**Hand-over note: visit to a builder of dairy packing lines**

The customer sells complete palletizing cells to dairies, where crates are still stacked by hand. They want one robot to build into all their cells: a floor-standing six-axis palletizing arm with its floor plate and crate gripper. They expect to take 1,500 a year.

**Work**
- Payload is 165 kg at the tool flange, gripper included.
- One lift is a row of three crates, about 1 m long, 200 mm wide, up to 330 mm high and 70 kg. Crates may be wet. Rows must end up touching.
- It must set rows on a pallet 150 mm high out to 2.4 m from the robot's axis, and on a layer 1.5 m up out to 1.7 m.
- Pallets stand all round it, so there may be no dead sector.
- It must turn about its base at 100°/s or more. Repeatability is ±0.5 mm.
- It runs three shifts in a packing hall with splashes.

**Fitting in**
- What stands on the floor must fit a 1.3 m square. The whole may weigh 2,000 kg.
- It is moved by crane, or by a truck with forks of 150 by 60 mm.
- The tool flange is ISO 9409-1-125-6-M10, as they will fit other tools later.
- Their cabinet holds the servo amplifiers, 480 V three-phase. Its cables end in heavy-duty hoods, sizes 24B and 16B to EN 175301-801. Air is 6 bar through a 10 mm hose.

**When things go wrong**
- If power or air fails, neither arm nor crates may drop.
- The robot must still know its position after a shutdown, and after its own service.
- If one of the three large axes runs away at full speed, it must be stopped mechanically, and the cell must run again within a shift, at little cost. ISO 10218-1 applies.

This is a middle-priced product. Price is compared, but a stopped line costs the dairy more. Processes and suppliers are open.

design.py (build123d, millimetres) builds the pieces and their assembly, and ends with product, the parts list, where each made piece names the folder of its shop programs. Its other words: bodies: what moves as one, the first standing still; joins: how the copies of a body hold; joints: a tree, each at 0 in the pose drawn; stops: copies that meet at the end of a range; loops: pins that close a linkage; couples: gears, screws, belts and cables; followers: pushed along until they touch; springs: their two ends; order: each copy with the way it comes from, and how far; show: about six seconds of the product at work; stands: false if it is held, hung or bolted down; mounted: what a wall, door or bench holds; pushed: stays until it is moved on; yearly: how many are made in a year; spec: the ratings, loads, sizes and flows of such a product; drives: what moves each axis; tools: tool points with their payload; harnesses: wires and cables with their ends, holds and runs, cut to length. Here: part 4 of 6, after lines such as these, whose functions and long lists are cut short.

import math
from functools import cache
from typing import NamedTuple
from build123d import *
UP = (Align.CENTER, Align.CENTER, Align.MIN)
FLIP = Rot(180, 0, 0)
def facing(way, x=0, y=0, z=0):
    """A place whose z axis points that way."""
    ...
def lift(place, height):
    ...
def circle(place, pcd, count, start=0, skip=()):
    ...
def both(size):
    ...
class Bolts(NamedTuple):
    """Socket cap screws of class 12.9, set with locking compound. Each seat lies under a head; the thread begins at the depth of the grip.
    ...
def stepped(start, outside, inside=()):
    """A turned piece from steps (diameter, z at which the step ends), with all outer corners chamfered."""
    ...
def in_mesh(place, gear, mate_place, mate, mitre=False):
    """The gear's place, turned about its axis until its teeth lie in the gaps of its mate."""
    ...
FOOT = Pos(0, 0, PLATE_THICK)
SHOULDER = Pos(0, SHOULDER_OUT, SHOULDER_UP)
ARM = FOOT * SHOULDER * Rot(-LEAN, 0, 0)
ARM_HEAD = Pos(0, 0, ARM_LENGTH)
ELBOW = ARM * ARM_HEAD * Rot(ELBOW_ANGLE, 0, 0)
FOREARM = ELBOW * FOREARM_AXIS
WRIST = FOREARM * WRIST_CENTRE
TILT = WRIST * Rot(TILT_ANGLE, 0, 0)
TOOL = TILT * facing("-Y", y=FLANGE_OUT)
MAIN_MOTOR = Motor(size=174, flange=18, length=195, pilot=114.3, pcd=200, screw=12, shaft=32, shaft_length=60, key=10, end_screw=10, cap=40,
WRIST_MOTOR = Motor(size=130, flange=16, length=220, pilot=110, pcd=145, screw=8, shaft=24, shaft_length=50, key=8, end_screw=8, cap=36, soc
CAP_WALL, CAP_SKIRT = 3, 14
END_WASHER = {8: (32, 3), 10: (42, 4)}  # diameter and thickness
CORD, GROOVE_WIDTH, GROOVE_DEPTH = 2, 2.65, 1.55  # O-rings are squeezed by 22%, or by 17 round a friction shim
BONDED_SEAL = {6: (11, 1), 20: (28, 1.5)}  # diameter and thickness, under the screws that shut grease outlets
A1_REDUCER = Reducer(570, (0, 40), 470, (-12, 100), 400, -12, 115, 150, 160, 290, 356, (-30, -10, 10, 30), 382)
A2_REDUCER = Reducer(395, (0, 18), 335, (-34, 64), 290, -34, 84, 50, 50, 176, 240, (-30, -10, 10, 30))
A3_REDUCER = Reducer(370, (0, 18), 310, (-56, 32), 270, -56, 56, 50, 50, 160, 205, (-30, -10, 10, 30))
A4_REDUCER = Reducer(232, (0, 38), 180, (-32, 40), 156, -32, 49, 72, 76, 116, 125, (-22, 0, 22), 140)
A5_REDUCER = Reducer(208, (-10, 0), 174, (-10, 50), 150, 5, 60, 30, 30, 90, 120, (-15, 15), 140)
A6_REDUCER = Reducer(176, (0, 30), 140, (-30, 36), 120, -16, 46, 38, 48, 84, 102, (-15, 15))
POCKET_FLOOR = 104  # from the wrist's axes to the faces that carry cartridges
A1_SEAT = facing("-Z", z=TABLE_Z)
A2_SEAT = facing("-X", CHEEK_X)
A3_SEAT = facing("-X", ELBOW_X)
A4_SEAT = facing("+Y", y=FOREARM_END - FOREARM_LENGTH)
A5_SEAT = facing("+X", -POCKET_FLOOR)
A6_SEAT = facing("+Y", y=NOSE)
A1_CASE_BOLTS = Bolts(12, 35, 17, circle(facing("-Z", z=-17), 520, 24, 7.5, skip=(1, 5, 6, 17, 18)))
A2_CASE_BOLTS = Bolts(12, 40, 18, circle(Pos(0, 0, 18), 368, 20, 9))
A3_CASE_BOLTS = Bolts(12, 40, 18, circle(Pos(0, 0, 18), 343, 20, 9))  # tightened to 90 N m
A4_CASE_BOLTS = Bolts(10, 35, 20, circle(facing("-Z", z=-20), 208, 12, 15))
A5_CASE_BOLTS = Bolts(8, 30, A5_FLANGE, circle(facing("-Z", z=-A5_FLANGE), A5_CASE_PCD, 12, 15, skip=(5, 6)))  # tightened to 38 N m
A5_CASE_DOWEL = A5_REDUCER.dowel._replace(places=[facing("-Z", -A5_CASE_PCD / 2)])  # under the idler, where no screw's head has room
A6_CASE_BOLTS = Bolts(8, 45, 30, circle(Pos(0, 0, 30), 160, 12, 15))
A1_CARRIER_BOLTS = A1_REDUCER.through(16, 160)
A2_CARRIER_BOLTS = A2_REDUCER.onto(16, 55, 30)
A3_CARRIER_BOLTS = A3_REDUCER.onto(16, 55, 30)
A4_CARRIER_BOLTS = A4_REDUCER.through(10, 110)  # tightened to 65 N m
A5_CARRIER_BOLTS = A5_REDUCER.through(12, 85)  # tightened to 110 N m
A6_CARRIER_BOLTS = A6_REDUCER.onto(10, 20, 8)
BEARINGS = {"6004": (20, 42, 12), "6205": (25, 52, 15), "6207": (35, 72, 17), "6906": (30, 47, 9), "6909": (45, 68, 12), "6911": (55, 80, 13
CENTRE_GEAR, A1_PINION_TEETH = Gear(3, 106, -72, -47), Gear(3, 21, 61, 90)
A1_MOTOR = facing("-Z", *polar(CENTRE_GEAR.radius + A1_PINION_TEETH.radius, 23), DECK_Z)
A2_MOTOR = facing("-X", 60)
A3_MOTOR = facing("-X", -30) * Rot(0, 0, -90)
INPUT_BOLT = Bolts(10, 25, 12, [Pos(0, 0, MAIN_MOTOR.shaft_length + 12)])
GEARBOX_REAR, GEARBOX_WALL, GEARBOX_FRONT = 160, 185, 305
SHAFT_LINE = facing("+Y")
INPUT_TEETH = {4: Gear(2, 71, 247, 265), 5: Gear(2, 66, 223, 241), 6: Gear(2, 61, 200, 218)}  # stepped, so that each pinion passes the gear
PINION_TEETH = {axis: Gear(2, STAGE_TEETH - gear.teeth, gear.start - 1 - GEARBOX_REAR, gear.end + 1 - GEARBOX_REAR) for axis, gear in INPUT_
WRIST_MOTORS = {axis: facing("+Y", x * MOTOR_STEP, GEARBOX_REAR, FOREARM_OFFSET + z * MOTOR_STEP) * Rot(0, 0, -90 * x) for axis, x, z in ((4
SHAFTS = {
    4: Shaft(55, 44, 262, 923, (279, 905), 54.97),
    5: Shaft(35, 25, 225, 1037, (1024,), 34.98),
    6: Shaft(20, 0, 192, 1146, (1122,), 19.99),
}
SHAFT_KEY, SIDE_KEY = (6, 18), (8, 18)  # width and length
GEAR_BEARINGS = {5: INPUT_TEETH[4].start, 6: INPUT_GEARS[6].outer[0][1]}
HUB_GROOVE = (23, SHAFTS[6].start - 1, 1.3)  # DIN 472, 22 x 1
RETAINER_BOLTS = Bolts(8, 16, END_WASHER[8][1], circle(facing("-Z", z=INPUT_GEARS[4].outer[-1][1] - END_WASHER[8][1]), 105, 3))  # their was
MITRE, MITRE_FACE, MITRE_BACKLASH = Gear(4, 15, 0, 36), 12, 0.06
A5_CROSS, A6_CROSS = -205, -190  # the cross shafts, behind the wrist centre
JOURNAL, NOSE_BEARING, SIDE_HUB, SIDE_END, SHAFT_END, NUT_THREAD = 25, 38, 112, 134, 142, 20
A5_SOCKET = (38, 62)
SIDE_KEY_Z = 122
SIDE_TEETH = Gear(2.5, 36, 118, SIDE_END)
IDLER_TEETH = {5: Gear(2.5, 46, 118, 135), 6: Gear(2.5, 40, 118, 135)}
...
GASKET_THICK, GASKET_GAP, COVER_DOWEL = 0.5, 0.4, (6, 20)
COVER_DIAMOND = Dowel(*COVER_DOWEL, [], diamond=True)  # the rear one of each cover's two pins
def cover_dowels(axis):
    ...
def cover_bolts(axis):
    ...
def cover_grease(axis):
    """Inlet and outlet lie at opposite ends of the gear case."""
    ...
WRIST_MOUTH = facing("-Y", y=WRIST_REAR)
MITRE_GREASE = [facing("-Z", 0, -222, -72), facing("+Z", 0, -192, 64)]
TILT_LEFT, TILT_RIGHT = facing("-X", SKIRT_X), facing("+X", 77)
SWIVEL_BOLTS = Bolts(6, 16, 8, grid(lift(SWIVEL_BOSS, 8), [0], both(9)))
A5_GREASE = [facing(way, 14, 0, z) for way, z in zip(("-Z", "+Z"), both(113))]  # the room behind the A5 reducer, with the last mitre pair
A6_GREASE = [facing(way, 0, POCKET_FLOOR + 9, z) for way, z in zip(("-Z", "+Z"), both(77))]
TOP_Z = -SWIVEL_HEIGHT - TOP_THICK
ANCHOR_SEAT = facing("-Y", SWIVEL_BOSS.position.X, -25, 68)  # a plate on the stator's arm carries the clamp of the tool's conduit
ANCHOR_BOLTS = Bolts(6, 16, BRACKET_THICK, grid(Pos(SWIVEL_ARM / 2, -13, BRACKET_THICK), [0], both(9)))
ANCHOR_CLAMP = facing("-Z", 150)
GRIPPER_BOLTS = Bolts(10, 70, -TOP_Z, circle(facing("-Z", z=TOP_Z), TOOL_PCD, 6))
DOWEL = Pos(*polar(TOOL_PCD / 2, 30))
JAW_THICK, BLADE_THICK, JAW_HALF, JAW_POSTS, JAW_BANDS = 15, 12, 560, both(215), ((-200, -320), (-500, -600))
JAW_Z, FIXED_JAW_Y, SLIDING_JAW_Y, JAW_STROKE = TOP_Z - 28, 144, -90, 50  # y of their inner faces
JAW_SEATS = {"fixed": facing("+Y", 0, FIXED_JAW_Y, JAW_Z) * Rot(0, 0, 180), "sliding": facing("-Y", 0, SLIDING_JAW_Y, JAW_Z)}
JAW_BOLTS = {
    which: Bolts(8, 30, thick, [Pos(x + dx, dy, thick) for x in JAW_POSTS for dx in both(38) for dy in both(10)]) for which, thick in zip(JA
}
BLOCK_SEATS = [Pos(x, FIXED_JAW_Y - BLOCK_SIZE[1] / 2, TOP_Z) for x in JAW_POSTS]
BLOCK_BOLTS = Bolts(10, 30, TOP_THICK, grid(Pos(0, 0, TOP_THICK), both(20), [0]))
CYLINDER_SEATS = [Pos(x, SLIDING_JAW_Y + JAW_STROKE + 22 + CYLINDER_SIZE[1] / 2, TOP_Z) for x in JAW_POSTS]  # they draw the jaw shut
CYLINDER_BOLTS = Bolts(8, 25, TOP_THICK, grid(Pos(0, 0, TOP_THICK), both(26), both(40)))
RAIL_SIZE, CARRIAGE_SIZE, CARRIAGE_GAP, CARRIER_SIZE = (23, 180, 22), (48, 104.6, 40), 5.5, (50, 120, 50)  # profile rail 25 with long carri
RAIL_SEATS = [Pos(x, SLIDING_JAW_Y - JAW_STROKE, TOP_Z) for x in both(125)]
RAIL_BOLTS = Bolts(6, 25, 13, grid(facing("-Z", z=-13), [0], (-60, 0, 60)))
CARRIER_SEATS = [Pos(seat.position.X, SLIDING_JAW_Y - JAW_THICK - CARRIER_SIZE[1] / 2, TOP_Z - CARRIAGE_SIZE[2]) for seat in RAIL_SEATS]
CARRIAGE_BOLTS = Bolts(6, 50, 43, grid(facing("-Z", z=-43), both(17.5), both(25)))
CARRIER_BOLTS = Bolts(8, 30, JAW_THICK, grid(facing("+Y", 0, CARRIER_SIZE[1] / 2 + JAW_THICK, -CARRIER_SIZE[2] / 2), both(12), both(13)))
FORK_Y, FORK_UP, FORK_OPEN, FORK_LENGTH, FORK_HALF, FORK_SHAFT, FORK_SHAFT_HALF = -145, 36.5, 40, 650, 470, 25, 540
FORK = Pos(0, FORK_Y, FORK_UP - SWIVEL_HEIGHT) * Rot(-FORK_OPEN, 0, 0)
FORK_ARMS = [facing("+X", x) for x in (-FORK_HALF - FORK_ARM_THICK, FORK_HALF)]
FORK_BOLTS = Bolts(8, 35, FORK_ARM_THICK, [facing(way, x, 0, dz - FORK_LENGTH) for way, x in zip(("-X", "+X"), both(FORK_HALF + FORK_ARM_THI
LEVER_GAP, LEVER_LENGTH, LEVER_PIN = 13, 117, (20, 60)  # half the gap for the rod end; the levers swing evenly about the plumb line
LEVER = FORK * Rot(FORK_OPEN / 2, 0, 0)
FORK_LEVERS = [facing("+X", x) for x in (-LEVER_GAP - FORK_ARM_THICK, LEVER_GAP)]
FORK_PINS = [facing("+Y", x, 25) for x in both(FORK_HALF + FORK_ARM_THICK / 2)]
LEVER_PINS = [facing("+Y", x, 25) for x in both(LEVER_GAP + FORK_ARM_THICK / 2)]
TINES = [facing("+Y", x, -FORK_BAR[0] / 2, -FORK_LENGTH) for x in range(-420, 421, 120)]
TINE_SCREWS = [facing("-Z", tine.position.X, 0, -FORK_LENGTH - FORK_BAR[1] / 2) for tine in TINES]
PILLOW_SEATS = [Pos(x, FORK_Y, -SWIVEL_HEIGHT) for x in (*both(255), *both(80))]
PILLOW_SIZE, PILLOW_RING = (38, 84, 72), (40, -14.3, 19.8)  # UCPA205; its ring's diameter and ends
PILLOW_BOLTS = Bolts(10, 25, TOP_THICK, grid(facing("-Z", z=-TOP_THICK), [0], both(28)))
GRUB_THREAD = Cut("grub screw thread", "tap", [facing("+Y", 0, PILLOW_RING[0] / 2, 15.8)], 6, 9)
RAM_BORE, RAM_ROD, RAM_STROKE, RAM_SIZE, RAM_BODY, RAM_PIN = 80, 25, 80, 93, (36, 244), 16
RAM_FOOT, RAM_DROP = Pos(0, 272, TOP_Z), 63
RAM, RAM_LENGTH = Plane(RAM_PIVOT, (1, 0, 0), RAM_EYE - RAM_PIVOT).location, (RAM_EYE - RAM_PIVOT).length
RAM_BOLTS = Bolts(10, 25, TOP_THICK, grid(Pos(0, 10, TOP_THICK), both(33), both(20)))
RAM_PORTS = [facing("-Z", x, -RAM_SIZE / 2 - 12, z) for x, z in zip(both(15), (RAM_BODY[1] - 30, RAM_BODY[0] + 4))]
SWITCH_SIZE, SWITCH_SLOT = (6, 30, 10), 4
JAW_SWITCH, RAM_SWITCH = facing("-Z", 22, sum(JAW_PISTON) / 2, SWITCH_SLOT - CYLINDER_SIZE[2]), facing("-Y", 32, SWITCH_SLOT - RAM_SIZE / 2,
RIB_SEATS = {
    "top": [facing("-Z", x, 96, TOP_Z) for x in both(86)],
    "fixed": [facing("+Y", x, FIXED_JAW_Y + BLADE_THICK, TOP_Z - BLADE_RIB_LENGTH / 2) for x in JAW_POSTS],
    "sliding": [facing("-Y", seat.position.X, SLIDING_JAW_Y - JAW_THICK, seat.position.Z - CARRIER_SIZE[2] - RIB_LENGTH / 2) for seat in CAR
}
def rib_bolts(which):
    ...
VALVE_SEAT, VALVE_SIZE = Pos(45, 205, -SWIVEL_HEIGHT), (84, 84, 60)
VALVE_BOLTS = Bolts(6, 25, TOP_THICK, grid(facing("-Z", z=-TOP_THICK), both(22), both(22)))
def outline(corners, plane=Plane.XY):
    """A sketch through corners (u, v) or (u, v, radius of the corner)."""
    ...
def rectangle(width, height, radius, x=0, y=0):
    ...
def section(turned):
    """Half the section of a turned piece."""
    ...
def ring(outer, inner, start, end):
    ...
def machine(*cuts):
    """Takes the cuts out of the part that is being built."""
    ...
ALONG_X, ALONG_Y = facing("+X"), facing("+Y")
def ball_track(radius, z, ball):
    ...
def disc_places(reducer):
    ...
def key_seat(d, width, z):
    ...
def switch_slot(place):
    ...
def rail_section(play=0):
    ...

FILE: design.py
def make_profile_rail():
    with BuildPart() as rail:
        extrude(rail_section(), RAIL_SIZE[1] / 2, both=True)
        machine(RAIL_BOLTS.sunk(9), RAIL_BOLTS.clear())
    return rail.part


def make_carriage():
    width, length, height = CARRIAGE_SIZE
    with BuildPart() as carriage:
        Box(width, length, height - CARRIAGE_GAP, align=UP)
        extrude(Pos(0, 0, height) * rail_section(0.03), length, both=True, mode=Mode.SUBTRACT)
        machine(CARRIAGE_BOLTS.tapped(8))
    return carriage.part


def hub_room(d):
    return [facing("+X", z=FORK_UP) * room for room in (ring(d + 0.1, 0, -60, 60), ball_track(d / 2, 0, 8.1))]


def make_pillow_block():
    width, length, top = PILLOW_SIZE
    with BuildPart() as housing:
        Box(width, length, 14, align=UP)
        extrude(outline([(-length / 2, 0), (length / 2, 0), (length / 2, top, 34), (-length / 2, top, 34)], Plane.YZ), 12, both=True)
        add(hub_room(PILLOW_RING[0]), mode=Mode.SUBTRACT)
        machine(PILLOW_BOLTS.tapped())
    return housing.part


def make_fork_cylinder():
    """The barrel with its rear clevis and its two throttle elbows; z runs along the rod from the clevis pin."""
    rear, front = RAM_BODY
    with BuildPart() as barrel:
        extrude(outline(rectangle(RAM_SIZE, RAM_SIZE, 10), Plane.XY.offset(rear - 12)), front - rear + 12)
        extrude(outline([(-16, rear), (-16, -16, 15), (16, -16, 15), (16, rear)], Plane.YZ), 45, both=True)
        Box(50.2, 40, 2 * (rear - 12), mode=Mode.SUBTRACT)
        add(ring(45, 0, front, front + 33))
        with Locations(*[port * Pos(0, -3, -12) for port in RAM_PORTS]):
            Box(18, 22, 24)
        add([ring(RAM_BORE, 0, rear + 48, front - 48), ring(RAM_ROD + 0.06, 0, front - 50, front + 33), ALONG_X * ring(RAM_PIN + 0.06, 0, -45, 45)], mode=Mode.SUBTRACT)
        switch_slot(RAM_SWITCH)
    return barrel.part


def make_fork_piston():
    """Piston, rod and rod end, run out."""
    rear, front = RAM_BODY
    eye = facing("+X", z=RAM_LENGTH)
    with BuildPart() as piston:
        revolve(section(stepped(rear + 48 + RAM_STROKE + 0.1, [(RAM_BORE - 0.1, front - 48), (RAM_ROD, RAM_LENGTH - 87), (32, RAM_LENGTH - 50), (22, RAM_LENGTH - 15)])))
        add(eye * ring(50, LEVER_PIN[0] + 0.04, *both(LEVER_GAP - 0.5)))
    return piston.part


def make_clevis_foot():
    with BuildPart() as foot:
        extrude(outline(rectangle(86, 60, 6, y=10)), -12)
        extrude(outline([(-16, -6), (-16, -RAM_DROP - 16, 15), (16, -RAM_DROP - 16, 15), (34, -6)], Plane.YZ), 25, both=True)
        add(facing("+X", z=-RAM_DROP) * ring(RAM_PIN, 0, -48, 48))
        machine(RAM_BOLTS.tapped())
    return foot.part


def make_pillow_ring():
    d, start, end = PILLOW_RING
    with BuildPart() as hub:
        add([ring(d, FORK_SHAFT + 0.02, start, end), ball_track(d / 2, 0, 8)])
        machine(GRUB_THREAD)
    return hub.part


# ---------------------------------------------------------------- where each copy lies, what it moves with, and when it is fitted

PLACES, BODIES, JOINS, SCREWS, CLAMPS = {}, {"base": []}, [], set(), {}


def point(place):
    return [round(value, 3) for value in place.position]


def direction(place, sign=1):
    return [round(sign * value, 6) for value in Plane(place).z_dir]


def last(piece, back=0):
    return f"{piece}-{len(PLACES[piece]) - back}"


def fit(piece, body, places, travel=0, along=None):
    """The step that puts copies in along their z axis; with a negative travel they come from -z."""
    names = []
    for place in places if isinstance(places, list) else [places]:
        PLACES.setdefault(piece, []).append(place)
        names.append(last(piece))
    BODIES.setdefault(body, []).extend(names)
    return {"put": names} | ({"from": direction(place if along is None else along, math.copysign(1, travel)), "travel": abs(travel)} if travel else {})


def together(first, *others):
    return first | {"put": [name for step in (first, *others) for name in step["put"]]}


def singly(step):
    return [step | {"put": [name]} for name in step["put"]]


def joined(how, other, step):
    JOINS.extend([name, other, how] for name in step["put"] if other)
    return step


def group(name, place, travel, *steps):
    return [{"group": name, "steps": list(steps)}, {"put": [f"@{name}"], "from": direction(place, math.copysign(1, travel)), "travel": abs(travel)}]


def screws(body, bolts, *places):
    SCREWS.add((bolts.size, bolts.length))
    return fit(f"Screw M{bolts.size}x{bolts.length}", body, bolts.at(*places).seats, bolts.length + 2)


def end_screw(body, size, length, place):
    return [fit(f"End washer M{size}", body, place, 10), screws(body, Bolts(size, length, 0, [Pos(0, 0, END_WASHER[size][1])]), place)]


def dowels(body, tight_in, dowel, place):
    return joined("press", tight_in, fit(dowel.name, body, [lift(seat, -dowel.length / 2) for seat in dowel.at(place).places], dowel.length))


def key(body, place, d, size, z):
    return fit(f"Key {size[0]}x{size[1]}", body, place * key_seat(d, size[0], z), 10, place * ALONG_X)


def ball_bearing(size, place, travel, outer, inner, cage=None):
    """Outer and inner name the body of each ring and the copy that it is pressed into or onto, or None where it slides."""
    return together(
        joined("press", outer[1], fit(f"Bearing {size} outer ring", outer[0], place, travel)),
        joined("press", inner[1], fit(f"Bearing {size} inner ring", inner[0], place)),
        fit(f"Bearing {size} balls", cage or (outer if outer[1] else inner)[0], lift(place, BEARINGS[size][2] / 2)),
    )


def o_ring(pilot, body, place, side, travel):
    return fit(f"O-ring {round(pilot) + CORD}", body, lift(place, side * (GROOVE_DEPTH - CORD / 2)), -side * travel)


def radial_o_ring(body, frame, recess):
    """It is stretched over its piece and drops into the groove."""
    d, z, width = recess
    return fit(f"O-ring {round(d + 2 * GROOVE_DEPTH - 2 * CORD)}", body, lift(frame, z + width / 2)) | {"in_place": "opened"}


def clamp(name, body, bore, place):
    """Two like halves are laid round the harness and screwed down."""
    piece, middle = f"Clamp half {bore}", place * facing("+X", z=bore / 2 + CLAMP_WALL)
    steps = [fit(piece, body, place, 10), fit(piece, body, lift(place, bore + 2 * CLAMP_WALL) * FLIP, -20), screws(body, clamp_bolts(bore), place)]
    CLAMPS[name] = {"by": last(piece), "at": point(middle), "along": direction(middle), "after": last(piece)}
    return steps


def grease_outlet(body, place):
    return [fit("Bonded seal M6", body, place, 10), screws(body, Bolts(6, 10, 0, [Pos(0, 0, BONDED_SEAL[6][1])]), place)]


def grease_points(body, frame, places):
    inlet, outlet = (frame * place for place in places)
    return [fit("Grease nipple", body, inlet, 15), *grease_outlet(body, outlet)]


def buffer(body, seat, name):
    sleeve = [fit(name, body, seat, 10), screws(body, SLEEVE_BOLT, seat) | {"travel": SLEEVE_LENGTH + SLEEVE_BOLT.length}]
    return [*sleeve, joined("press", last(name), fit("Buffer", body, lift(seat, SLEEVE_LENGTH), 10))]


def stop_block(body, link, place, *sleeves):
    buffers = [step for seat, name in sleeves for step in buffer(body, place * seat, name)]
    return [dowels(body, link, STOP_DOWEL, place), fit("Stop block", body, place, 40), screws(body, STOP_BOLTS, place), *buffers]


def rear_pocket(side, seat):
    steps = [
        fit("Stub flange", "base", seat),
        joined("weld", last("Stub flange"), fit("Fork stub", "base", lift(seat, BEAM_THICK), 20)),
        joined("weld", last("Fork stub"), fit("Fork pocket", "base", FOOT * Pos(math.copysign(POCKET_AT[0], seat.position.X), BOX_MIDDLE, POCKET_AT[2]), 100)),
    ]
    return [*group(f"{side} rear pocket", seat, 20, *steps), screws("base", STUB_BOLTS, seat)]


def reducer_unit(axis, case, case_place, carrier, carrier_place, *inputs):
    reducer = REDUCERS[axis]
    return together(
        fit(f"A{axis} reducer case", case, case_place),
        fit(f"A{axis} reducer carrier", carrier, carrier_place),
        fit(f"A{axis} cycloid disc", carrier, [carrier_place * place for place in disc_places(reducer)]),
        fit(f"A{axis} crank", carrier, circle(carrier_place, reducer.crank_circle, 3)),
        *inputs,
    )


def output_face(axis, body, place):
    """A carrier is given the O-ring in its face, or the plug or cap in its bore."""
    reducer, carrier = REDUCERS[axis], f"A{axis} reducer carrier-1"
    mouth = lift(place, reducer.out - 1)
    if reducer.sealed:
        return [o_ring(reducer.sealed, body, lift(place, reducer.out), -1, 10)]
    if axis in (2, 3):
        return [joined("press", carrier, fit("Grease plug", body, mouth, 14)), fit("Grease nipple", body, mouth, 15)]
    return [joined("press", carrier, fit(f"Sealing cap {reducer.bore}", body, mouth, 12))]


def servo(axis, body, place, turned, travel, gear_steps, cages=()):
    """A motor is given its cap and its gear, and is then bolted to its link."""
    kind, motor = ("Main", MAIN_MOTOR) if axis < 4 else ("Wrist", WRIST_MOTOR)
    unit = together(
        *[fit(f"{kind} motor {part}", body, place) for part in ("housing", "stator", "brake")],
        fit(f"{kind} motor encoder", body, place * motor.cap_seat),
        fit(f"{kind} motor rotor", f"A{axis} rotor", turned),
        *[fit(f"{kind} motor balls", cage, lift(place, z)) for z, cage in zip(motor.ball_rows, (*cages, body, body))],
    )
    SERVOS[axis] = {part: last(f"{kind} motor {part}") for part in ("housing", "stator", "rotor")} | {"sockets": [place * socket for socket in motor.sockets]}
    gasket = fit(f"{kind} cap gasket", body, lift(place * motor.cap_seat, CAP_SKIRT + (GASKET_GAP - GASKET_THICK) / 2), 30)
    cap = [gasket, fit(f"{kind} encoder cap", body, lift(place * motor.cap_seat, GASKET_GAP), 30), screws(body, motor.cap_bolts, place * motor.cap_seat)]
    return [*group(f"A{axis} motor", place, -travel, unit, *cap, o_ring(motor.pilot, body, place, -1, 10), *gear_steps), screws(body, motor.bolts, place)]


def main_drive(axis, body, place):
    return servo(axis, body, place, place, 110, [fit(f"A{axis} input gear", f"A{axis} rotor", place, 60), screws(f"A{axis} rotor", INPUT_BOLT, place)])


def wrist_drive(axis, screw_length, *cages):
    place, body, gear = ELBOW * WRIST_MOTORS[axis], f"A{axis} rotor", PINION_TEETH[axis]
    turned = in_mesh(place, gear, SHAFT_AXIS, INPUT_TEETH[axis])
    return servo(axis, "elbow", place, turned, gear.end + 15, [fit(f"A{axis} pinion", body, turned, 50), *end_screw(body, 8, screw_length, lift(turned, gear.end))], cages)


def cartridge(body, seat, shaft, turned, cage=None, sealed=False):
    """A mitre gear's shaft in two taper roller bearings; the shim sets the backlash."""
    rows = [
        together(fit("Taper bearing cup", body, place, 20), fit("Taper bearing cone", shaft, place), fit("Taper bearing rollers", cage or shaft, place))
        for place in (lift(seat, NOSE_BEARING + 15) * FLIP, lift(seat, SIDE_HUB - 15))
    ]
    steps = [fit("Bearing cartridge", body, seat), rows[0], fit("Bearing spacer", shaft, seat, 65), rows[1], fit("Mitre shaft", shaft, turned, -110), key(shaft, turned, JOURNAL, SIDE_KEY, SIDE_KEY_Z)]
    if sealed:
        steps.insert(1, radial_o_ring(body, seat, CARTRIDGE_GROOVE))
    JOINS.extend([last("Taper bearing cone", back), last("Mitre shaft"), "press"] for back in (0, 1))
    return [fit("Shim", body, lift(seat, POCKET_FLOOR), 50), *group(f"{shaft} cartridge", seat, 135, *steps), screws(body, CARTRIDGE_BOLTS, seat)]


def shaft_gear(piece, shaft, turned):
    return [fit(piece, shaft, turned, 40), fit("Tab washer", shaft, lift(turned, SIDE_END), 20), fit("Shaft nut", shaft, lift(turned, SIDE_END + TAB_THICK), 20)]


def wrist_cover(axis, turned, cage=None):
    seat, place, idler = WRIST * COVER_SEATS[axis], WRIST * IDLER_SEATS[axis], f"A{axis} idler"
    wheel = group(idler, place, -25, fit(f"A{axis} idler gear", idler, turned), ball_bearing("6205", lift(place, IDLER_BEARING), -20, (idler, f"{idler} gear-1"), ("wrist", f"Idler pin-{axis - 4}"), cage))
    steps = [
        fit(f"A{axis} gear cover", "wrist", seat),
        joined("press", f"A{axis} gear cover-1", fit("Idler pin", "wrist", place, -15)),
        *end_screw("wrist", 8, IDLER_BOLTS.length, lift(place, WRIST_SIDE + COVER_THICK)),
        *wheel,
        fit("Circlip", "wrist", lift(place, CLIP_GROOVE[1] + 0.05), -5),
        *grease_points("wrist", seat, cover_grease(axis)),
    ]
    pins = [joined("press", "Wrist housing-1", fit(pin, "wrist", seat * lift(hole, -COVER_DOWEL[1]), 15)) for pin, hole in zip(("Cover dowel", COVER_DIAMOND.name), cover_dowels(axis))]
    gasket = fit(f"A{axis} cover gasket", "wrist", lift(seat, -(GASKET_GAP + GASKET_THICK) / 2), 15)
    return [*pins, gasket, *group(f"A{axis} cover", seat, 35, *steps), screws("wrist", cover_bolts(axis), seat)]


REDUCERS, SERVOS = dict(enumerate((A1_REDUCER, A2_REDUCER, A3_REDUCER, A4_REDUCER, A5_REDUCER, A6_REDUCER), 1)), {}
PANEL, TURRET_TOP, SHAFT_AXIS = FOOT * PANEL_SEAT, FOOT * SHOULDER, FOREARM * SHAFT_LINE

# Each gear is turned into mesh with the one before it
A1_ROTOR = FOOT * in_mesh(A1_MOTOR, A1_PINION_TEETH, A1_SEAT, CENTRE_GEAR)
A5_MITRE, A6_MITRE = WRIST * facing("-Y", y=A5_CROSS), WRIST * facing("+Y", y=A6_CROSS)
A5_CROSS_SHAFT = in_mesh(WRIST * CARTRIDGE_SEATS[0], MITRE, A5_MITRE, MITRE, mitre=True)
A5_IDLER = in_mesh(WRIST * IDLER_SEATS[5], IDLER_TEETH[5], A5_CROSS_SHAFT, SIDE_TEETH)
A5_INPUT = in_mesh(WRIST * facing("-X"), SIDE_TEETH, A5_IDLER, IDLER_TEETH[5])
A6_CROSS_SHAFT = in_mesh(WRIST * CARTRIDGE_SEATS[1], MITRE, A6_MITRE, MITRE, mitre=True)
A6_IDLER = in_mesh(WRIST * IDLER_SEATS[6], IDLER_TEETH[6], A6_CROSS_SHAFT, SIDE_TEETH)
A6_PIVOT_SHAFT = in_mesh(WRIST * CARTRIDGE_SEATS[2], SIDE_TEETH, A6_IDLER, IDLER_TEETH[6])
A6_INPUT = in_mesh(TILT * ALONG_Y, MITRE, A6_PIVOT_SHAFT, MITRE, mitre=True)

BASE_STEPS = [
    fit("Floor plate", "base", Pos()),
    *[dowels("base", "Floor plate-1", dowel, FOOT) for dowel in BASE_DOWELS],
    *group(
        "pedestal", FOOT, 50,
        fit("Base", "base", FOOT),
        dowels("base", "Base-1", A1_REDUCER.dowel, FOOT * A1_SEAT),
        *group("pipe", FOOT, 110, joined("press", "Base-1", fit("Cable pipe", "base", FOOT)), radial_o_ring("base", FOOT, PIPE_GROOVE)),
        joined("press", "Cable pipe-1", fit("Pipe liner", "base", FOOT, 260)),
        screws("base", BASE_EARTH_BOLT, FOOT),
        fit("Bonded seal M20", "base", FOOT * A1_OUTLET, 10),
        screws("base", OUTLET_SCREW, FOOT),
        *[step for seat in PAWL_BUFFERS for step in buffer("base", FOOT * seat, "Heavy crush sleeve")],
        joined("press", "Base-1", fit("Pawl pin", "base", FOOT * lift(PAWL_SEAT, PIN_PROUD - PAWL_PIN[1]), 50)),
        fit("Stop pawl", "pawl", FOOT * PAWL_SEAT, 60),
        *end_screw("base", *pin_bolt(PAWL_PIN)[:2], FOOT * lift(PAWL_SEAT, PIN_PROUD)),
        *[joined("press", "Base-1", fit(name, "base", FOOT * place, 190)) for name, (place, *_) in GROMMETS.items()],
    ),
    screws("base", BASE_BOLTS, FOOT),
    *group(
        "fork frame", BEAM_SEAT, 60,
        fit("Fork beam", "base", FOOT * BEAM_SEAT),
        joined("weld", "Fork beam-1", fit("Fork pocket", "base", [FOOT * Pos(x, *POCKET_AT[1:]) for x in both(POCKET_AT[0])], 100)),
    ),
    screws("base", BEAM_BOLTS, FOOT * BEAM_SEAT),
    *[step for side, seat in zip(("left", "right"), STUB_SEATS) for step in rear_pocket(side, FOOT * seat)],
]

PANEL_STEPS = [
    fit("Panel gasket", "base", lift(PANEL, -(PANEL_GASKET + PANEL_GAP) / 2), 15),
    *group(
        "connector panel", PANEL, TRUNK_BRACKET.reach + 10,
        fit("Connector panel", "base", PANEL),
        *[step for name, inlet in INLETS.items() for step in (fit(name, "base", PANEL * inlet.place, 10), screws("base", inlet.bolts, PANEL * inlet.place))],
        fit("Air union", "base", PANEL * AIR_INLET, 25),
        fit("Union nut", "base", PANEL * lift(AIR_INLET, -PANEL_THICK) * FLIP, 20),
        fit("Standoff", "base", [PANEL * lift(BOARD_SEAT * place, -STANDOFF) for place in BOARD_HOLES], 5),
        fit("Battery board", "base", PANEL * BOARD_SEAT, 10),
        screws("base", BOARD_BOLTS, PANEL * BOARD_SEAT),
        screws("base", PANEL_EARTH_BOLT, PANEL),
        fit("Grommet", "base", PANEL * BATTERY_LEADS, 10),
        fit("Battery case", "base", PANEL * BATTERY_SEAT, 10),
        screws("base", BATTERY_BOLTS, PANEL * BATTERY_SEAT),
        *singly(fit("Cell", "base", [PANEL * BATTERY_SEAT * facing(("+Y", "-Y")[k % 2], (k - 1.5) * CELL[0], 0, BATTERY_SIZE[2] - CELL[0] / 2) for k in range(4)], 40, PANEL)),
        fit("Battery lid", "base", PANEL * lift(BATTERY_SEAT, BATTERY_SIZE[2]), 10),
        fit("Trunk bracket", "base", PANEL * TRUNK_SEAT, 10),
        screws("base", TRUNK_BRACKET.bolts, PANEL * TRUNK_SEAT),
        *clamp("base", "base", TRUNK_BORE, PANEL * TRUNK_SEAT * TRUNK_BRACKET.clamp),
    ),
    screws("base", PANEL_BOLTS, PANEL),
]

TURRET_STEPS = [
    *group("A1 reducer", A1_SEAT, -230, reducer_unit(1, "turret", FOOT * A1_SEAT, "base", FOOT * A1_SEAT, fit("A1 centre gear", "A1 centre gear", FOOT * A1_SEAT)), *output_face(1, "base", FOOT * A1_SEAT)),
    screws("base", A1_CARRIER_BOLTS, FOOT * A1_SEAT),
    o_ring(A1_REDUCER.pilot, "turret", FOOT * A1_SEAT, 1, 20),
    *group(
        "turret", FOOT, 120,
        fit("Turret", "turret", FOOT),
        joined("press", "Turret-1", fit("Pipe seal", "turret", lift(FOOT, CHAMBER_TOP + 12) * FLIP, 100)),
        joined("press", "Turret-1", fit("Stop pin", "turret", FOOT * lift(DOG_SEAT, PIN_PROUD - STOP_PIN[1]), 70)),
    ),
    screws("turret", A1_CASE_BOLTS, FOOT * A1_SEAT),
    fit("Cable hanger", "turret", FOOT * HANGER_SEAT, -CABLE_HANGER.reach),
    screws("turret", CABLE_HANGER.bolts, FOOT * HANGER_SEAT),
    *servo(1, "turret", FOOT * A1_MOTOR, A1_ROTOR, 110, [fit("A1 pinion", "A1 rotor", A1_ROTOR, 60), *end_screw("A1 rotor", 10, 50, lift(A1_ROTOR, A1_PINION_TEETH.end))]),
    *grease_points("turret", FOOT, A1_GREASE),
    *grease_outlet("turret", FOOT * A2_OUTLET),
]

ARM_STEPS = [
    *group("A2 reducer", A2_SEAT, 60, reducer_unit(2, "turret", TURRET_TOP * A2_SEAT, "arm", ARM * A2_SEAT), *output_face(2, "arm", ARM * A2_SEAT), o_ring(A2_REDUCER.pilot, "turret", TURRET_TOP * A2_SEAT, 1, 40)),
    screws("turret", A2_CASE_BOLTS, TURRET_TOP * A2_SEAT),
    *group(
        "link arm", A2_SEAT, 100,
        fit("Link arm", "arm", ARM),
        dowels("arm", "Link arm-1", A2_REDUCER.dowel, ARM * A2_SEAT),
        dowels("arm", "Link arm-1", A3_REDUCER.dowel, ARM * ARM_HEAD * A3_SEAT),
        *stop_block("arm", "Link arm-1", ARM * A2_STOP, *zip(BUFFER_SEATS, ("Heavy crush sleeve", "Crush sleeve"))),
    ),
    screws("arm", ARM_EARTH_BOLT, ARM),
    screws("arm", BLANKING_SCREW, ARM),
    screws("arm", A2_CARRIER_BOLTS, ARM * A2_SEAT),
    *main_drive(2, "turret", TURRET_TOP * A2_MOTOR),
    fit("Cable guard", "turret", FOOT * GUARD_SEAT, -80),
    screws("turret", CABLE_GUARD.bolts, FOOT * GUARD_SEAT),
]

BALANCER_STEPS = [
    *group(
        "balancer", DRUM, -600,
        fit("Balancer drum", "drum", DRUM),
        *[joined("press", "Balancer drum-1", fit("Trunnion bush", "drum", lift(DRUM * place, -BUSH_WIDTH), 25)) for place in DRUM_BOSSES],
        joined("press", "Balancer drum-1", fit("Drum cap", "drum", DRUM * DRUM_CAP_SEAT, 20)),
        *group(  # a press holds the cover down on the springs until the eye is screwed on, and a jack draws the rod out for its pin
            "spring pack", DRUM, 580,
            fit("Balancer rod", "rod", ROD),
            fit("Spring plate", "rod", lift(ROD, SPRING_SEAT), -15),
            screws("rod", PLATE_BOLT, ROD),
            *[fit(f"{which.title()} spring", "drum", lift(ROD, SPRING_SEAT + step), ROD_LENGTH + 20) for which, (*_, step) in SPRINGS.items()],
            *group(
                "drum cover", DRUM, 300,
                fit("Drum cover", "drum", DRUM),
                fit("Guide tube", "drum", DRUM, -65),
                fit("Circlip 60", "drum", lift(DRUM, GUIDE_GROOVE[1]), 10),
                *[joined("press", "Guide tube-1", fit("Guide bush", "drum", lift(DRUM, z), travel)) for z, travel in zip(GUIDE_BUSHES, both(50))],
                joined("press", "Guide tube-1", fit("Rod wiper", "drum", lift(DRUM, GUIDE_FRONT - WIPER[2]), 10)),
            ),
            fit("Stud", "rod", lift(ROD, 25 - EYE_NECK), 40),
            fit("Rod eye", "rod", ROD * ALONG_X, 30, ROD),
            joined("press", "Rod eye-1", fit("Eye bush", "rod", lift(ROD * ALONG_X, -EYE_WIDTH / 2), 45)),
        ),
        screws("drum", DRUM_COVER_BOLTS, DRUM),
    ),
    *[step for place in PIN_SEATS for step in (fit("Trunnion pin", "turret", FOOT * place, 80), screws("turret", PIN_BOLTS, FOOT * place))],
    fit("Eye pin", "arm", ARM * facing("+X", CLEVIS[0], -CRANK), -170),
    fit("Set screw", "arm", ARM * lift(PIN_SCREW, -5.5), 30),
]

ELBOW_STEPS = [
    *group(
        "elbow", A3_SEAT, -80,
        fit("Elbow housing", "elbow", ELBOW),
        *group("A3 reducer", A3_SEAT, 80, reducer_unit(3, "elbow", ELBOW * A3_SEAT, "arm", ARM * ARM_HEAD * A3_SEAT), *output_face(3, "arm", ARM * ARM_HEAD * A3_SEAT), o_ring(A3_REDUCER.pilot, "elbow", ELBOW * A3_SEAT, 1, 60)),
        screws("elbow", A3_CASE_BOLTS, ELBOW * A3_SEAT),
        *[step for place, seat in zip(A3_STOPS, BUFFER_SEATS) for step in stop_block("elbow", "Elbow housing-1", ELBOW * place, (seat, "Crush sleeve"))],
        fit("Hose bracket", "elbow", ELBOW * BRACKET_SEAT, 20),
        screws("elbow", HOSE_BRACKET.bolts, ELBOW * BRACKET_SEAT),
        fit("Tool outlet", "elbow", ELBOW * OUTLET_SEAT, 10),
        screws("elbow", OUTLET_BOLTS, ELBOW * OUTLET_SEAT),
        o_ring(FOREARM_PILOT, "elbow", ELBOW * GEARBOX_MOUTH, -1, 10),
        dowels("elbow", "Elbow housing-1", FOREARM_DOWEL, FOREARM),
    ),
    screws("arm", A3_CARRIER_BOLTS, ARM * ARM_HEAD * A3_SEAT),
]

TILT_STEPS = [
    fit("Tilt body", "tilt", TILT),
    dowels("tilt", "Tilt body-1", A5_REDUCER.dowel, TILT * A5_SEAT),
    ball_bearing("6914", TILT * lift(TILT_RIGHT, -26), 30, ("tilt", "Tilt body-1"), ("wrist", None)),
    joined("press", "Tilt body-1", fit("Tilt seal", "tilt", TILT * TILT_RIGHT * FLIP, -15)),
    *cartridge("tilt", TILT * ALONG_Y, "A6 input", A6_INPUT),
    *shaft_gear("A6 input gear", "A6 input", A6_INPUT),
    *group("A6 reducer", TILT * A6_SEAT, 50, reducer_unit(6, "tilt", TILT * A6_SEAT, "flange", TILT * A6_SEAT), *output_face(6, "flange", TILT * A6_SEAT), o_ring(A6_REDUCER.pilot, "tilt", TILT * A6_SEAT, 1, 35)),
    screws("tilt", A6_CASE_BOLTS, TILT * A6_SEAT),
    *group("tool flange", TILT * A6_SEAT, 15, fit("Tool flange", "flange", TILT * A6_SEAT), dowels("flange", "Tool flange-1", A6_REDUCER.dowel, TILT * A6_SEAT)),
    screws("flange", A6_CARRIER_BOLTS, TILT * A6_SEAT),
    *grease_points("tilt", TILT, A5_GREASE),
    *grease_points("tilt", TILT, A6_GREASE),
]

WRIST_STEPS = [
    fit("Wrist housing", "wrist", WRIST),
    dowels("wrist", "Wrist housing-1", A4_REDUCER.dowel, WRIST * A4_SEAT),
    dowels("wrist", "Wrist housing-1", A5_CASE_DOWEL, WRIST * A5_SEAT),
    *group(
        "A6 shaft", SHAFT_AXIS, -165,
        fit("A6 drive shaft", "A6 shaft", SHAFT_AXIS),
        key("A6 shaft", SHAFT_AXIS, SHAFTS[6].d, SHAFT_KEY, SHAFTS[6].keys[0]),
        joined("press", "A6 drive shaft-1", fit("A6 mitre gear", "A6 shaft", A6_MITRE, 40)),
        ball_bearing("6004", lift(SHAFT_AXIS, SHAFTS[6].end - BEARINGS["6004"][2]), 20, ("wrist", None), ("A6 shaft", "A6 drive shaft-1"), "A6 shaft cage"),
    ),
    *group(
        "A5 shaft", SHAFT_AXIS, -880,
        fit("A5 drive tube", "A5 shaft", SHAFT_AXIS),
        ball_bearing("6207", lift(A5_MITRE, A5_SOCKET[1]), -45, ("wrist", None), ("A5 shaft", "A5 drive tube-1")),
        key("A5 shaft", SHAFT_AXIS, SHAFTS[5].d, SHAFT_KEY, SHAFTS[5].keys[0]),
        joined("press", "A5 drive tube-1", fit("A5 mitre gear", "A5 shaft", A5_MITRE, -30)),
    ),
    fit("Support ring", "wrist", WRIST * lift(WRIST_MOUTH, -8), 800),
    fit("A4 friction shim", "wrist", WRIST * lift(A4_SEAT, A4_REDUCER.out), -800),
    *group("A4 reducer", SHAFT_AXIS, -820, reducer_unit(4, "elbow", WRIST * A4_SEAT, "wrist", WRIST * A4_SEAT, fit("A4 input gear", "A4 shaft", WRIST * A4_SEAT)), *output_face(4, "wrist", WRIST * A4_SEAT)),
    screws("wrist", A4_CARRIER_BOLTS, WRIST * A4_SEAT),
    o_ring(A4_REDUCER.pilot, "elbow", WRIST * A4_SEAT, 1, 770),
    *group("tilt", TILT * ALONG_Y, 260, *TILT_STEPS),
    fit("A5 friction shim", "tilt", TILT * lift(A5_SEAT, A5_REDUCER.out), -110),
    *group(
        "A5 reducer", A5_SEAT, -110,
        reducer_unit(5, "wrist", WRIST * A5_SEAT, "tilt", TILT * A5_SEAT, fit("A5 input gear", "A5 input", A5_INPUT)),
        *output_face(5, "tilt", TILT * A5_SEAT),
        o_ring(A5_REDUCER.pilot, "wrist", WRIST * A5_SEAT, -1, 55),
        key("A5 input", A5_INPUT, JOURNAL, SIDE_KEY, SIDE_KEY_Z),
    ),
    screws("wrist", A5_CASE_BOLTS, WRIST * A5_SEAT),
    screws("tilt", A5_CARRIER_BOLTS, TILT * A5_SEAT),
    *shaft_gear("Side gear", "A5 input", A5_INPUT),
    *cartridge("wrist", WRIST * CARTRIDGE_SEATS[0], "A5 cross shaft", A5_CROSS_SHAFT),
    *shaft_gear("Side gear", "A5 cross shaft", A5_CROSS_SHAFT),
    *cartridge("wrist", WRIST * CARTRIDGE_SEATS[2], "A6 pivot shaft", A6_PIVOT_SHAFT, sealed=True),
    *shaft_gear("Side gear", "A6 pivot shaft", A6_PIVOT_SHAFT),
    *cartridge("wrist", WRIST * CARTRIDGE_SEATS[1], "A6 cross shaft", A6_CROSS_SHAFT, "A6 cross cage"),
    *shaft_gear("Side gear", "A6 cross shaft", A6_CROSS_SHAFT),
    *wrist_cover(5, A5_IDLER),
    *wrist_cover(6, A6_IDLER, "A6 idler cage"),
    *grease_points("wrist", WRIST, MITRE_GREASE),
]

FOREARM_STEPS = [
    fit("Wave spring", "elbow", lift(SHAFT_AXIS, GEARBOX_WALL), 130),
    *group(
        "A6 gear", SHAFT_AXIS, 130,
        fit("A6 shaft gear", "A6 shaft", SHAFT_AXIS),
        fit("Circlip 22", "A6 shaft", lift(SHAFT_AXIS, HUB_GROOVE[1]), -8),
        ball_bearing("6906", lift(SHAFT_AXIS, GEAR_BEARINGS[6]), -15, ("elbow", None), ("A6 shaft", "A6 shaft gear-1")),
    ),
    *group(
        "forearm", SHAFT_AXIS, 130,
        fit("Forearm", "elbow", FOREARM),
        joined("press", "Forearm-1", fit("Tube seal", "elbow", lift(SHAFT_AXIS, FOREARM_REAR + 22) * FLIP, 25)),
        *group(
            "seal cup", SHAFT_AXIS, 85,
            fit("Seal cup", "elbow", SHAFT_AXIS),
            radial_o_ring("elbow", SHAFT_AXIS, CUP_GROOVE),
            joined("press", "Seal cup-1", fit("Tube seal", "elbow", lift(SHAFT_AXIS, CUP_Y + 4), 45)),
        ),
        *group(
            "A4 shaft", SHAFT_AXIS, -640,
            fit("A4 drive tube", "A4 shaft", SHAFT_AXIS),
            ball_bearing("6911", lift(SHAFT_AXIS, FOREARM_REAR), -60, ("elbow", None), ("A4 shaft", "A4 drive tube-1")),
            key("A4 shaft", SHAFT_AXIS, SHAFTS[4].d, SHAFT_KEY, SHAFTS[4].keys[0]),
            joined("press", "A4 drive tube-1", fit("A4 shaft gear", "A4 shaft", SHAFT_AXIS, -60)),
        ),
        key("A4 shaft", SHAFT_AXIS, SHAFTS[4].d, SHAFT_KEY, SHAFTS[4].keys[1]),
        *[fit("End washer M8", "elbow", lift(SHAFT_AXIS * seat, -RETAINER_BOLTS.grip), 60, SHAFT_AXIS * Rot(0, 0, -120 * k) * ALONG_X) for k, seat in enumerate(RETAINER_BOLTS.seats)],
        screws("elbow", RETAINER_BOLTS, SHAFT_AXIS) | {"travel": 70},
        *group(
            "A5 gear", SHAFT_AXIS, -30,
            fit("A5 shaft gear", "A5 shaft", SHAFT_AXIS),
            ball_bearing("6909", lift(SHAFT_AXIS, GEAR_BEARINGS[5]), 20, ("A4 shaft", "A4 shaft gear-1"), ("A5 shaft", "A5 shaft gear-1")),
        ),
    ),
    *singly(screws("elbow", FOREARM_BOLTS, FOREARM) | {"travel": 60}),
    *group("wrist", SHAFT_AXIS, 770, *WRIST_STEPS),
    *singly(screws("elbow", A4_CASE_BOLTS, WRIST * A4_SEAT) | {"travel": 150}),
    *grease_outlet("elbow", ELBOW * A3_OUTLET),
    *grease_points("elbow", ELBOW, GEARBOX_GREASE),
    *grease_points("elbow", FOREARM, A4_GREASE),
    *wrist_drive(4, 70),
    *wrist_drive(5, 45, "A5 motor cage"),
    *wrist_drive(6, 25, "A6 front motor cage", "A6 rear motor cage"),
    *main_drive(3, "elbow", ELBOW * A3_MOTOR),
    *group(
        "mast", FOREARM, 20,
        fit("Mast foot", "elbow", FOREARM * MAST_SEAT),
        joined("weld", "Mast foot-1", fit("Mast tube", "elbow", FOREARM, 20)),
        joined("weld", "Mast foot-1", joined("weld", "Mast tube-1", fit("Mast gusset", "elbow", [FOREARM * Pos(0, MAST_Y, MAST_ROOT) * Rot(0, 0, turn) * facing("-Y", MAST_D / 2, MAST_FOOT[2] / 2) for turn in (0, 180)], 40))),
        joined("weld", "Mast foot-1", joined("weld", "Mast tube-1", fit("Mast brace", "elbow", FOREARM * BRACE_SEAT, 70))),
        joined("press", "Mast tube-1", fit("Tube plug", "elbow", FOREARM * facing("+Y", 0, MAST_TIP, MAST_TOP), 20)),
    ),
    screws("elbow", MAST_BOLTS, FOREARM * MAST_SEAT),
]


def ribs(body, which):
    return [fit("Blade rib" if which == "fixed" else "Gripper rib", body, [TOOL * seat for seat in RIB_SEATS[which]], 20), screws(body, rib_bolts(which), TOOL)]


def padded_jaw(body, which):
    name, seat = f"{which.title()} jaw", TOOL * JAW_SEATS[which]
    pads = [seat * facing("-Z", y=sum(band) / 2 - JAW_Z) for band in JAW_BANDS]
    return [*group(f"{which} jaw", TOOL, -100, fit(name, body, seat), joined("glue", f"{name}-1", fit("Jaw pad", body, pads, 10))), screws(body, JAW_BOLTS[which], seat)]


FORK_AXIS = TOOL * FORK * ALONG_X
GRIPPER_STEPS = [
    *group(
        "gripper", TOOL, -110,
        fit("Top plate", "flange", TOOL),
        together(fit("Swivel rotor", "flange", TOOL, 10), fit("Swivel stator", "tilt", TOOL)),
        joined("press", "Top plate-1", fit("Dowel", "flange", TOOL * lift(DOWEL, TOP_Z), 60)),
        fit("Valve box", "flange", TOOL * VALVE_SEAT, 10),
        screws("flange", VALVE_BOLTS, TOOL * VALVE_SEAT),
        *[together(fit("Pillow block", "flange", TOOL * seat, 10), fit("Pillow block ring", "fork", lift(FORK_AXIS, seat.position.X))) for seat in PILLOW_SEATS],
        screws("flange", PILLOW_BOLTS.at(*PILLOW_SEATS), TOOL),
        *ribs("flange", "top"),
        *[together(fit("Cylinder body", "flange", TOOL * seat, -10), fit("Cylinder slide", "jaw", TOOL * seat)) for seat in CYLINDER_SEATS],
        screws("flange", CYLINDER_BOLTS.at(*CYLINDER_SEATS), TOOL),
        *[
            step
            for rail, carrier in zip(RAIL_SEATS, CARRIER_SEATS)
            for step in (
                fit("Profile rail", "flange", TOOL * rail, -10),
                screws("flange", RAIL_BOLTS, TOOL * rail),
                fit("Carriage", "jaw", TOOL * carrier, -130, TOOL * ALONG_Y),
                fit("Jaw carrier", "jaw", TOOL * carrier, -20),
                screws("jaw", CARRIAGE_BOLTS, TOOL * carrier),
            )
        ],
        *padded_jaw("jaw", "sliding"),
        screws("jaw", CARRIER_BOLTS.at(*CARRIER_SEATS), TOOL),
        *ribs("jaw", "sliding"),
        fit("Jaw block", "flange", [TOOL * seat for seat in BLOCK_SEATS], -10),
        screws("flange", BLOCK_BOLTS.at(*BLOCK_SEATS), TOOL),
        *padded_jaw("flange", "fixed"),
        *ribs("flange", "fixed"),
        fit("Fork lever", "fork", [TOOL * LEVER * place for place in FORK_LEVERS], -120, TOOL * ALONG_Y),
        fit("Fork shaft", "fork", FORK_AXIS, 830),
        joined("press", "Fork shaft-1", fit("Cross pin", "fork", [TOOL * LEVER * lift(place, -50) for place in LEVER_PINS], -55)),
        fit("Grub screw", "fork", [lift(FORK_AXIS, seat.position.X) * lift(GRUB_THREAD.places[0], 0.5) for seat in PILLOW_SEATS], 10),
        *[fit("Fork arm", "fork", TOOL * FORK * place, travel) for place, travel in zip(FORK_ARMS, both(75))],
        joined("press", "Fork shaft-1", fit("Cross pin", "fork", [TOOL * FORK * lift(place, -50) for place in FORK_PINS], -55)),
        fit("Fork bar", "fork", TOOL * FORK, -60),
        *[screws("fork", FORK_BOLTS._replace(seats=FORK_BOLTS.seats[k : k + 2]), TOOL * FORK) for k in (0, 2)],
        fit("Tine", "fork", [TOOL * FORK * place for place in TINES], 35),
        fit("Tine screw", "fork", [TOOL * FORK * lift(place, -1) for place in TINE_SCREWS], 20),
    ),
    screws("flange", GRIPPER_BOLTS, TOOL),
    screws("tilt", SWIVEL_BOLTS, TILT),
    together(fit("Clevis foot", "flange", TOOL * RAM_FOOT, 560, TOOL * ALONG_Y), fit("Fork cylinder", "fork cylinder", TOOL * RAM), fit("Fork piston", "fork piston", TOOL * RAM)),
    screws("flange", RAM_BOLTS, TOOL * RAM_FOOT),

    joined("press", "Fork lever-1", joined("press", "Fork lever-2", fit("Dowel {}x{}".format(*LEVER_PIN), "fork", TOOL * LEVER * facing("+X", -LEVER_PIN[1] / 2, 0, -LEVER_LENGTH), 70))),
    joined("clamp", "Cylinder body-2", fit("Cylinder switch", "flange", TOOL * CYLINDER_SEATS[1] * JAW_SWITCH, 10)),
    joined("clamp", "Fork cylinder-1", fit("Cylinder switch", "fork cylinder", TOOL * RAM * RAM_SWITCH, 10)),
]

CLAMP_STEPS = [
    *clamp("turret", "turret", HOSE_BORE, FOOT * TURRET_CLAMP),
    *clamp("deck", "turret", LEAD_BORE, FOOT * DECK_CLAMP),
    *clamp("lower arm", "arm", HOSE_BORE, ARM * ARM_CLAMPS[0]),
    *clamp("upper arm", "arm", CONDUIT_BORE, ARM * ARM_CLAMPS[1]),
    *clamp("bracket", "elbow", CONDUIT_BORE, ELBOW * BRACKET_CLAMP),
    fit("Nut M6", "elbow", [lift(seat, BRACKET_THICK) for seat in clamp_bolts(CONDUIT_BORE).at(ELBOW * BRACKET_CLAMP).turned_round().seats], 10),
    *clamp("gearbox", "elbow", HOSE_BORE, ELBOW * ELBOW_CLAMP),
]
ARM_HOLDS = dict(CLAMPS)

TOOL_HOSE_STEPS = [
    fit("Hose anchor", "tilt", TOOL * ANCHOR_SEAT, 10),
    screws("tilt", ANCHOR_BOLTS, TOOL * ANCHOR_SEAT),
    *clamp("tip", "elbow", LEAD_BORE, FOREARM * BRACE_SEAT * BRACE_CLAMP),
    *clamp("wrist", "tilt", LEAD_BORE, TOOL * ANCHOR_SEAT * ANCHOR_CLAMP),
]

COVER_STEPS = [fit("Arm cover", "arm", ARM * ARM_COVER_SEAT, 10), screws("arm", ARM_COVER_BOLTS, ARM * ARM_COVER_SEAT)]

# ---------------------------------------------------------------- wiring
# The controller stands in a cabinet of its own; its two cables plug into the inlets on the base, and its stop button cuts the drives.
# Power inlet:  480 V three-phase from six servo amplifiers. At 1.7 N m an ampere, A1 to A3 draw 17.7 A at stall and A4 to A6 7.1 A; the peak
#               torques take 2.5 times that for under a second. 90 V, 0.4 A for each brake. Six cores reach each motor and its brake.
# Earth:        each motor has an earth core; the panel and the base each have a lead from the power inlet, and the link arm has one from the panel.
#               The fuses are in the cabinet.
# Signal inlet: 5 V, 0.2 A and a serial pair for each encoder; 24 V, 0.5 A, four outputs for the gripper's valves and two inputs from its
#               cylinder switches.
# Battery:      6 V, 1 mA from four cells keeps the encoders' count while the supply is off; each has its own pair from the battery board.
# Air:          6 bar from the union on the base to the tool outlet, and through the swivel to the valves of the jaw and fork cylinders.
# Beside the motors' cores, all low voltage runs in jacketed, screened pairs of 600 V grade; the screens are earthed at the signal inlet's housing.
# The harness rises 430 mm along A1 to its hanger and is twisted by 420 degrees a metre, so it is of loose, fine-stranded cores and thin pairs in greased sleeves:
# the thickest core bears 720 degrees a metre, the thickest pair 427. The air hose lies free beside it and turns in its rotary union.

TOOL_CORES = [
    ("+24V", "brown", 0.5), ("0V", "blue", 0.5), ("SHUT_JAW", "white", 0.1), ("OPEN_JAW", "pink", 0.1),
    ("SHUT_FORK", "green", 0.1), ("OPEN_FORK", "red", 0.1), ("JAW_SHUT", "yellow", 0.01), ("FORK_SHUT", "grey", 0.01),
]


def way(frame, *points):
    return [point(frame * Pos(*xyz)) for xyz in points]


def end(copy, by, place, **more):
    return {"on": copy, "by": by, "at": point(place), "out": direction(place), "row": direction(place * ALONG_X), **more}


def sleeved(*via):
    return {"via": list(via), "cover": "sleeve"}


def breakout(frame, at, along):
    return {"at": point(frame * Pos(*at)), "along": direction(frame * Plane((0, 0, 0), z_dir=along).location)}


def motor_ends(axis):
    power, encoder = SERVOS[axis]["sockets"]
    angled = {"exit": direction(SHAFT_AXIS)} if axis > 3 else {}
    return {
        f"M{axis}": end(SERVOS[axis]["housing"], "M40 6" if axis < 4 else "M23 6", power, keyed=f"label A{axis} and length", **angled),
        f"E{axis}": end(SERVOS[axis]["housing"], "M17 6", encoder, keyed=f"label A{axis} and length", **angled),
    }


def motor_wires(axis):
    size, amps = (6, 17.7) if axis < 4 else (1.5, 7.1)
    phases = [("U", "black", amps), ("V", "brown", amps), ("W", "grey", amps), ("PE", "green-yellow", 0)]
    first = 4 * (axis - 1)
    return [
        *[[f"A{axis}_{net}", f"power.{first + pin}", f"M{axis}.{pin}", f"{size} mm2 flex 600 V {colour}", load] for pin, (net, colour, load) in enumerate(phases, 1)],
        [f"A{axis}_BRAKE+", f"power.{23 + 2 * axis}", f"M{axis}.5", "0.5 mm2 flex 600 V red", 0.4],
        [f"A{axis}_BRAKE-", f"power.{24 + 2 * axis}", f"M{axis}.6", "0.5 mm2 flex 600 V blue", 0.4],
    ]


def screened_pair(size, start, finish, *cores):
    """Each core is its net, its pins at both ends, its colour and its amps."""
    return {"kind": f"2x{size} screened robot cable 600 V", "from": start, "to": finish, "cores": [[net, str(first), str(second), *rest] for net, first, second, *rest in cores]}


def encoder_pairs(axis):
    first, plug = 4 * (axis - 1), f"E{axis}"
    return [
        screened_pair(0.25, "signal", plug, (f"A{axis}_5V", first + 1, 1, "red", 0.2), (f"A{axis}_0V", first + 2, 2, "black", 0.2)),
        screened_pair(0.14, "signal", plug, (f"A{axis}_DATA+", first + 3, 3, "green", 0.02), (f"A{axis}_DATA-", first + 4, 4, "yellow", 0.02)),
        screened_pair(0.14, "battery", plug, ("+6V", axis, 5, "pink", 0.001), ("GND", axis + 6, 6, "grey", 0.001)),
    ]


def tool_pairs():
    cores = [(net, 24 + pin, pin, *rest) for pin, (net, *rest) in enumerate(TOOL_CORES, 1)]
    return [screened_pair(0.14 if k else 0.25, "signal", "tool", *cores[k : k + 2]) for k in range(0, len(cores), 2)]


def tool_cable(start, finish):
    return {"kind": "8x0.25 robot cable", "from": start, "to": finish, "cores": [[net, str(pin), str(pin), *rest] for pin, (net, *rest) in enumerate(TOOL_CORES, 1)]}


def air_hose(start, finish, d=10):
    return {"kind": f"black PU hose {d}x{0.65 * d:.0f}", "d": d, "from": start, "to": finish}


def inlet_end(name, amps):
    inlet = INLETS[name]
    return end("Connector panel-1", f"heavy-duty {math.prod(inlet.contacts)}", PANEL * inlet.place * FLIP, drawn=f"{name}-1", amps=amps, fitted_in_place=True)


def ring_end(copy, seat):
    return {"on": copy, "by": "ring M5", "at": point(seat), "out": direction(seat * ALONG_Y), "row": direction(seat)}


def earth_lead(name, x, copy, seat, length, *points):
    """From an earth terminal of the power inlet to a screw of its own."""
    ends = {"inlet": end("Power inlet-1", "ferrule", PANEL * INLETS["Power inlet"].place * Pos(x, 0) * FLIP), "screw": ring_end(copy, seat)}
    return {"name": name, "after": "@mast", "ends": ends, "runs": [["inlet", length, *way(PANEL, *points), "screw"]], "wires": [["PE", "inlet.1", "screw.1", "6 mm2 green-yellow"]]}


def outlet_port(side, x):
    return ELBOW * OUTLET_SEAT * facing("+Y" if side > 0 else "-Y", x, side * OUTLET_SIZE[1] / 2, OUTLET_SIZE[2] / 2 + 4)


def gripper_hose(name, valve_port, copy, port, length, *points):
    ends = {"valve": end("Valve box-1", "fitting", TOOL * VALVE_SEAT * valve_port), "port": end(copy, "fitting", TOOL * port)}
    return {"name": name, "ends": ends, "runs": [["valve", length, *way(TOOL, *points), "port"]], "cables": [air_hose("valve", "port", 6)]}


def switch_lead(name, number, net, length, *points):
    socket = TOOL * VALVE_SEAT * facing("+X", VALVE_SIZE[0] / 2, 20, 22 * number)
    lead = PLACES["Cylinder switch"][number - 1] * facing("-Y", 0, -SWITCH_SIZE[1] / 2, SWITCH_SIZE[2] - 3)
    cores = [["+24V", "1", "1", "brown", 0.01], ["0V", "2", "2", "blue", 0.01], [net, "3", "3", "black", 0.01]]
    return {
        "name": name,
        "ends": {"valves": end("Valve box-1", "M8 3", socket, keyed="label"), "switch": end(f"Cylinder switch-{number}", "lead", lead)},
        "runs": [["valves", length, *way(TOOL, *points), "switch"]],
        "cables": [{"kind": "3x0.14 robot cable", "from": "switch", "to": "valves", "cores": cores}],
    }


ARM_HARNESS = {
    "name": "Arm",
    "after": "@mast",
    "ends": {
        "power": inlet_end("Power inlet", 40),
        "signal": inlet_end("Signal inlet", 10),
        "air": end("Air union-1", "fitting", PANEL * lift(AIR_INLET, -20) * FLIP),
        "battery": {"board": "Battery board-1", "ref": "J2"},
        "earth": ring_end("Connector panel-1", PANEL * TRUNK_EARTH * Rot(0, 0, 110)),
        "arm earth": ring_end("Link arm-1", ARM * ARM_EARTH * Rot(0, 0, 90)),
        "tool": end("Tool outlet-1", "M12 8", outlet_port(-1, -12)),
        "tool air": end("Tool outlet-1", "fitting", outlet_port(-1, 12)),
        **{name: plug for axis in SERVOS for name, plug in motor_ends(axis).items()},
    },
    "holds": {
        **ARM_HOLDS,
        "left tie": breakout(FOOT, (-50, 23, 541), (-1, 0, 0)) | {"tie": "Cable hanger-1"},
        "right tie": breakout(FOOT, (25, -5, 545), (1, 0, 0)) | {"tie": "Cable hanger-1"},
        "to A2": breakout(FOOT, (290, 130, 415), (0, 1, 0)),
    },
    "runs": [
        {"via": ["power", 195, "base"], "cover": "ties"},
        {"via": ["signal", 190, "base"], "cover": "ties"},
        {"via": ["battery", 195, "base"], "cover": "ties"},
        ["earth", 195, *way(PANEL, (-25, 5, -55)), "base"],
        ["air", 1115, *way(FOOT, (75, -300, 80), (72, -265, 78), (70, -170, 35), (55, -80, 25), (32, -18, 80), (32, -15, 200), (30, 0, 380), (0, 52, 440), (-60, 55, 440), (-115, 30, 415)), "turret"],
        sleeved("base", 830, *way(FOOT, (13, -275, 60), (-10, -180, 30), (-22, -70, 20), (-22, -11, 68), (-22, -11, 280), (-22, -11, 498)), "right tie"),
        sleeved("right tie", 250, *way(FOOT, (64, -30, 530), (76, -60, 480), (88, -92, 420)), "deck"),
        sleeved("deck", 385, *way(FOOT, (230, -165, 425), (250, -205, 500), (200, -170, 545)), "M1"),
        sleeved("deck", 305, *way(FOOT, (225, -150, 440), (235, -165, 510), (200, -130, 545)), "E1"),
        sleeved("deck", 380, *way(FOOT, (250, -110, 408), (292, -20, 412)), "to A2"),
        sleeved("to A2", 240, *way(FOOT, (250, 255, 425)), "M2"),
        sleeved("to A2", 280, *way(FOOT, (255, 290, 430)), "E2"),
        sleeved("base", 860, *way(FOOT, (13, -275, 60), (20, -180, 30), (15, -45, 20), (5, 21, 68), (5, 21, 280), (5, 21, 498)), "left tie"),
        sleeved("left tie", 245, *way(FOOT, (-92, 21, 503), (-115, 18, 425)), "turret"),
        sleeved("turret", 935, *way(FOOT, (-270, 165, 412)), *way(ARM, (-359, 0, -221), (-430, 40, -55), (-440, 20, 98), (-400, 0, 224)), "lower arm"),
        sleeved("lower arm", 555, *way(ARM, (-360, 0, 460), (-345, 0, 580), (-375, 0, 700)), "upper arm"),
        ["lower arm", 205, *way(ARM, (-410, 25, 400)), "arm earth"],
        {"via": ["upper arm", 785, *way(ELBOW, (-500, 10, -80), (-556, 50, 48), (-530, 90, 200), (-430, 115, 310)), "bracket"], "cover": "grey conduit 38"},
        sleeved("bracket", 200, *way(ELBOW, (-215, 65, 320)), "M6"),
        sleeved("bracket", 215, *way(ELBOW, (-215, 65, 310)), "E6"),
        sleeved("bracket", 605, *way(ELBOW, (-215, 170, 315), (-208, 250, 265), (-207, 305, 170), (-185, 320, 80), (-125, 280, 45)), "gearbox"),
        sleeved("gearbox", 260, *way(ELBOW, (90, 245, 35)), "M3"),
        sleeved("gearbox", 250, *way(ELBOW, (90, 235, 20)), "E3"),
        sleeved("gearbox", 535, *way(ELBOW, (130, 225, 62), (200, 160, 150), (205, 90, 255)), "M5"),
        sleeved("gearbox", 555, *way(ELBOW, (125, 230, 68), (188, 170, 160), (192, 95, 280)), "E5"),
        sleeved("gearbox", 440, *way(ELBOW, (120, 215, 60), (195, 120, 110)), "M4"),
        sleeved("gearbox", 460, *way(ELBOW, (115, 220, 68), (182, 120, 135)), "E4"),
        sleeved("gearbox", 275, *way(ELBOW, (125, 242, 72)), "tool"),
        ["gearbox", 305, *way(ELBOW, (125, 258, 85)), "tool air"],
    ],
    "wires": [
        *[wire for axis in sorted(SERVOS) for wire in motor_wires(axis)],
        ["PE", "earth.1", "arm earth.1", "6 mm2 flex 600 V green-yellow"],
    ],
    "cables": [*[pair for axis in sorted(SERVOS) for pair in encoder_pairs(axis)], *tool_pairs(), air_hose("air", "tool air")],
}

BATTERY_HARNESS = {
    "name": "Battery leads",
    "after": "Battery case-1",
    "ends": {"cells": end("Battery case-1", "lead", PANEL * lift(BATTERY_LEADS, GROMMET_LIP) * FLIP, pitch=3), "board": {"board": "Battery board-1", "ref": "J1"}},
    "runs": [["cells", 139, *way(PANEL, (10, 40, -40), (50, 40, -50)), "board"]],
    "wires": [["BAT+", "cells.1", "board.1", "AWG22 red", 0.01], ["GND", "cells.2", "board.3", "AWG22 black", 0.01]],
}
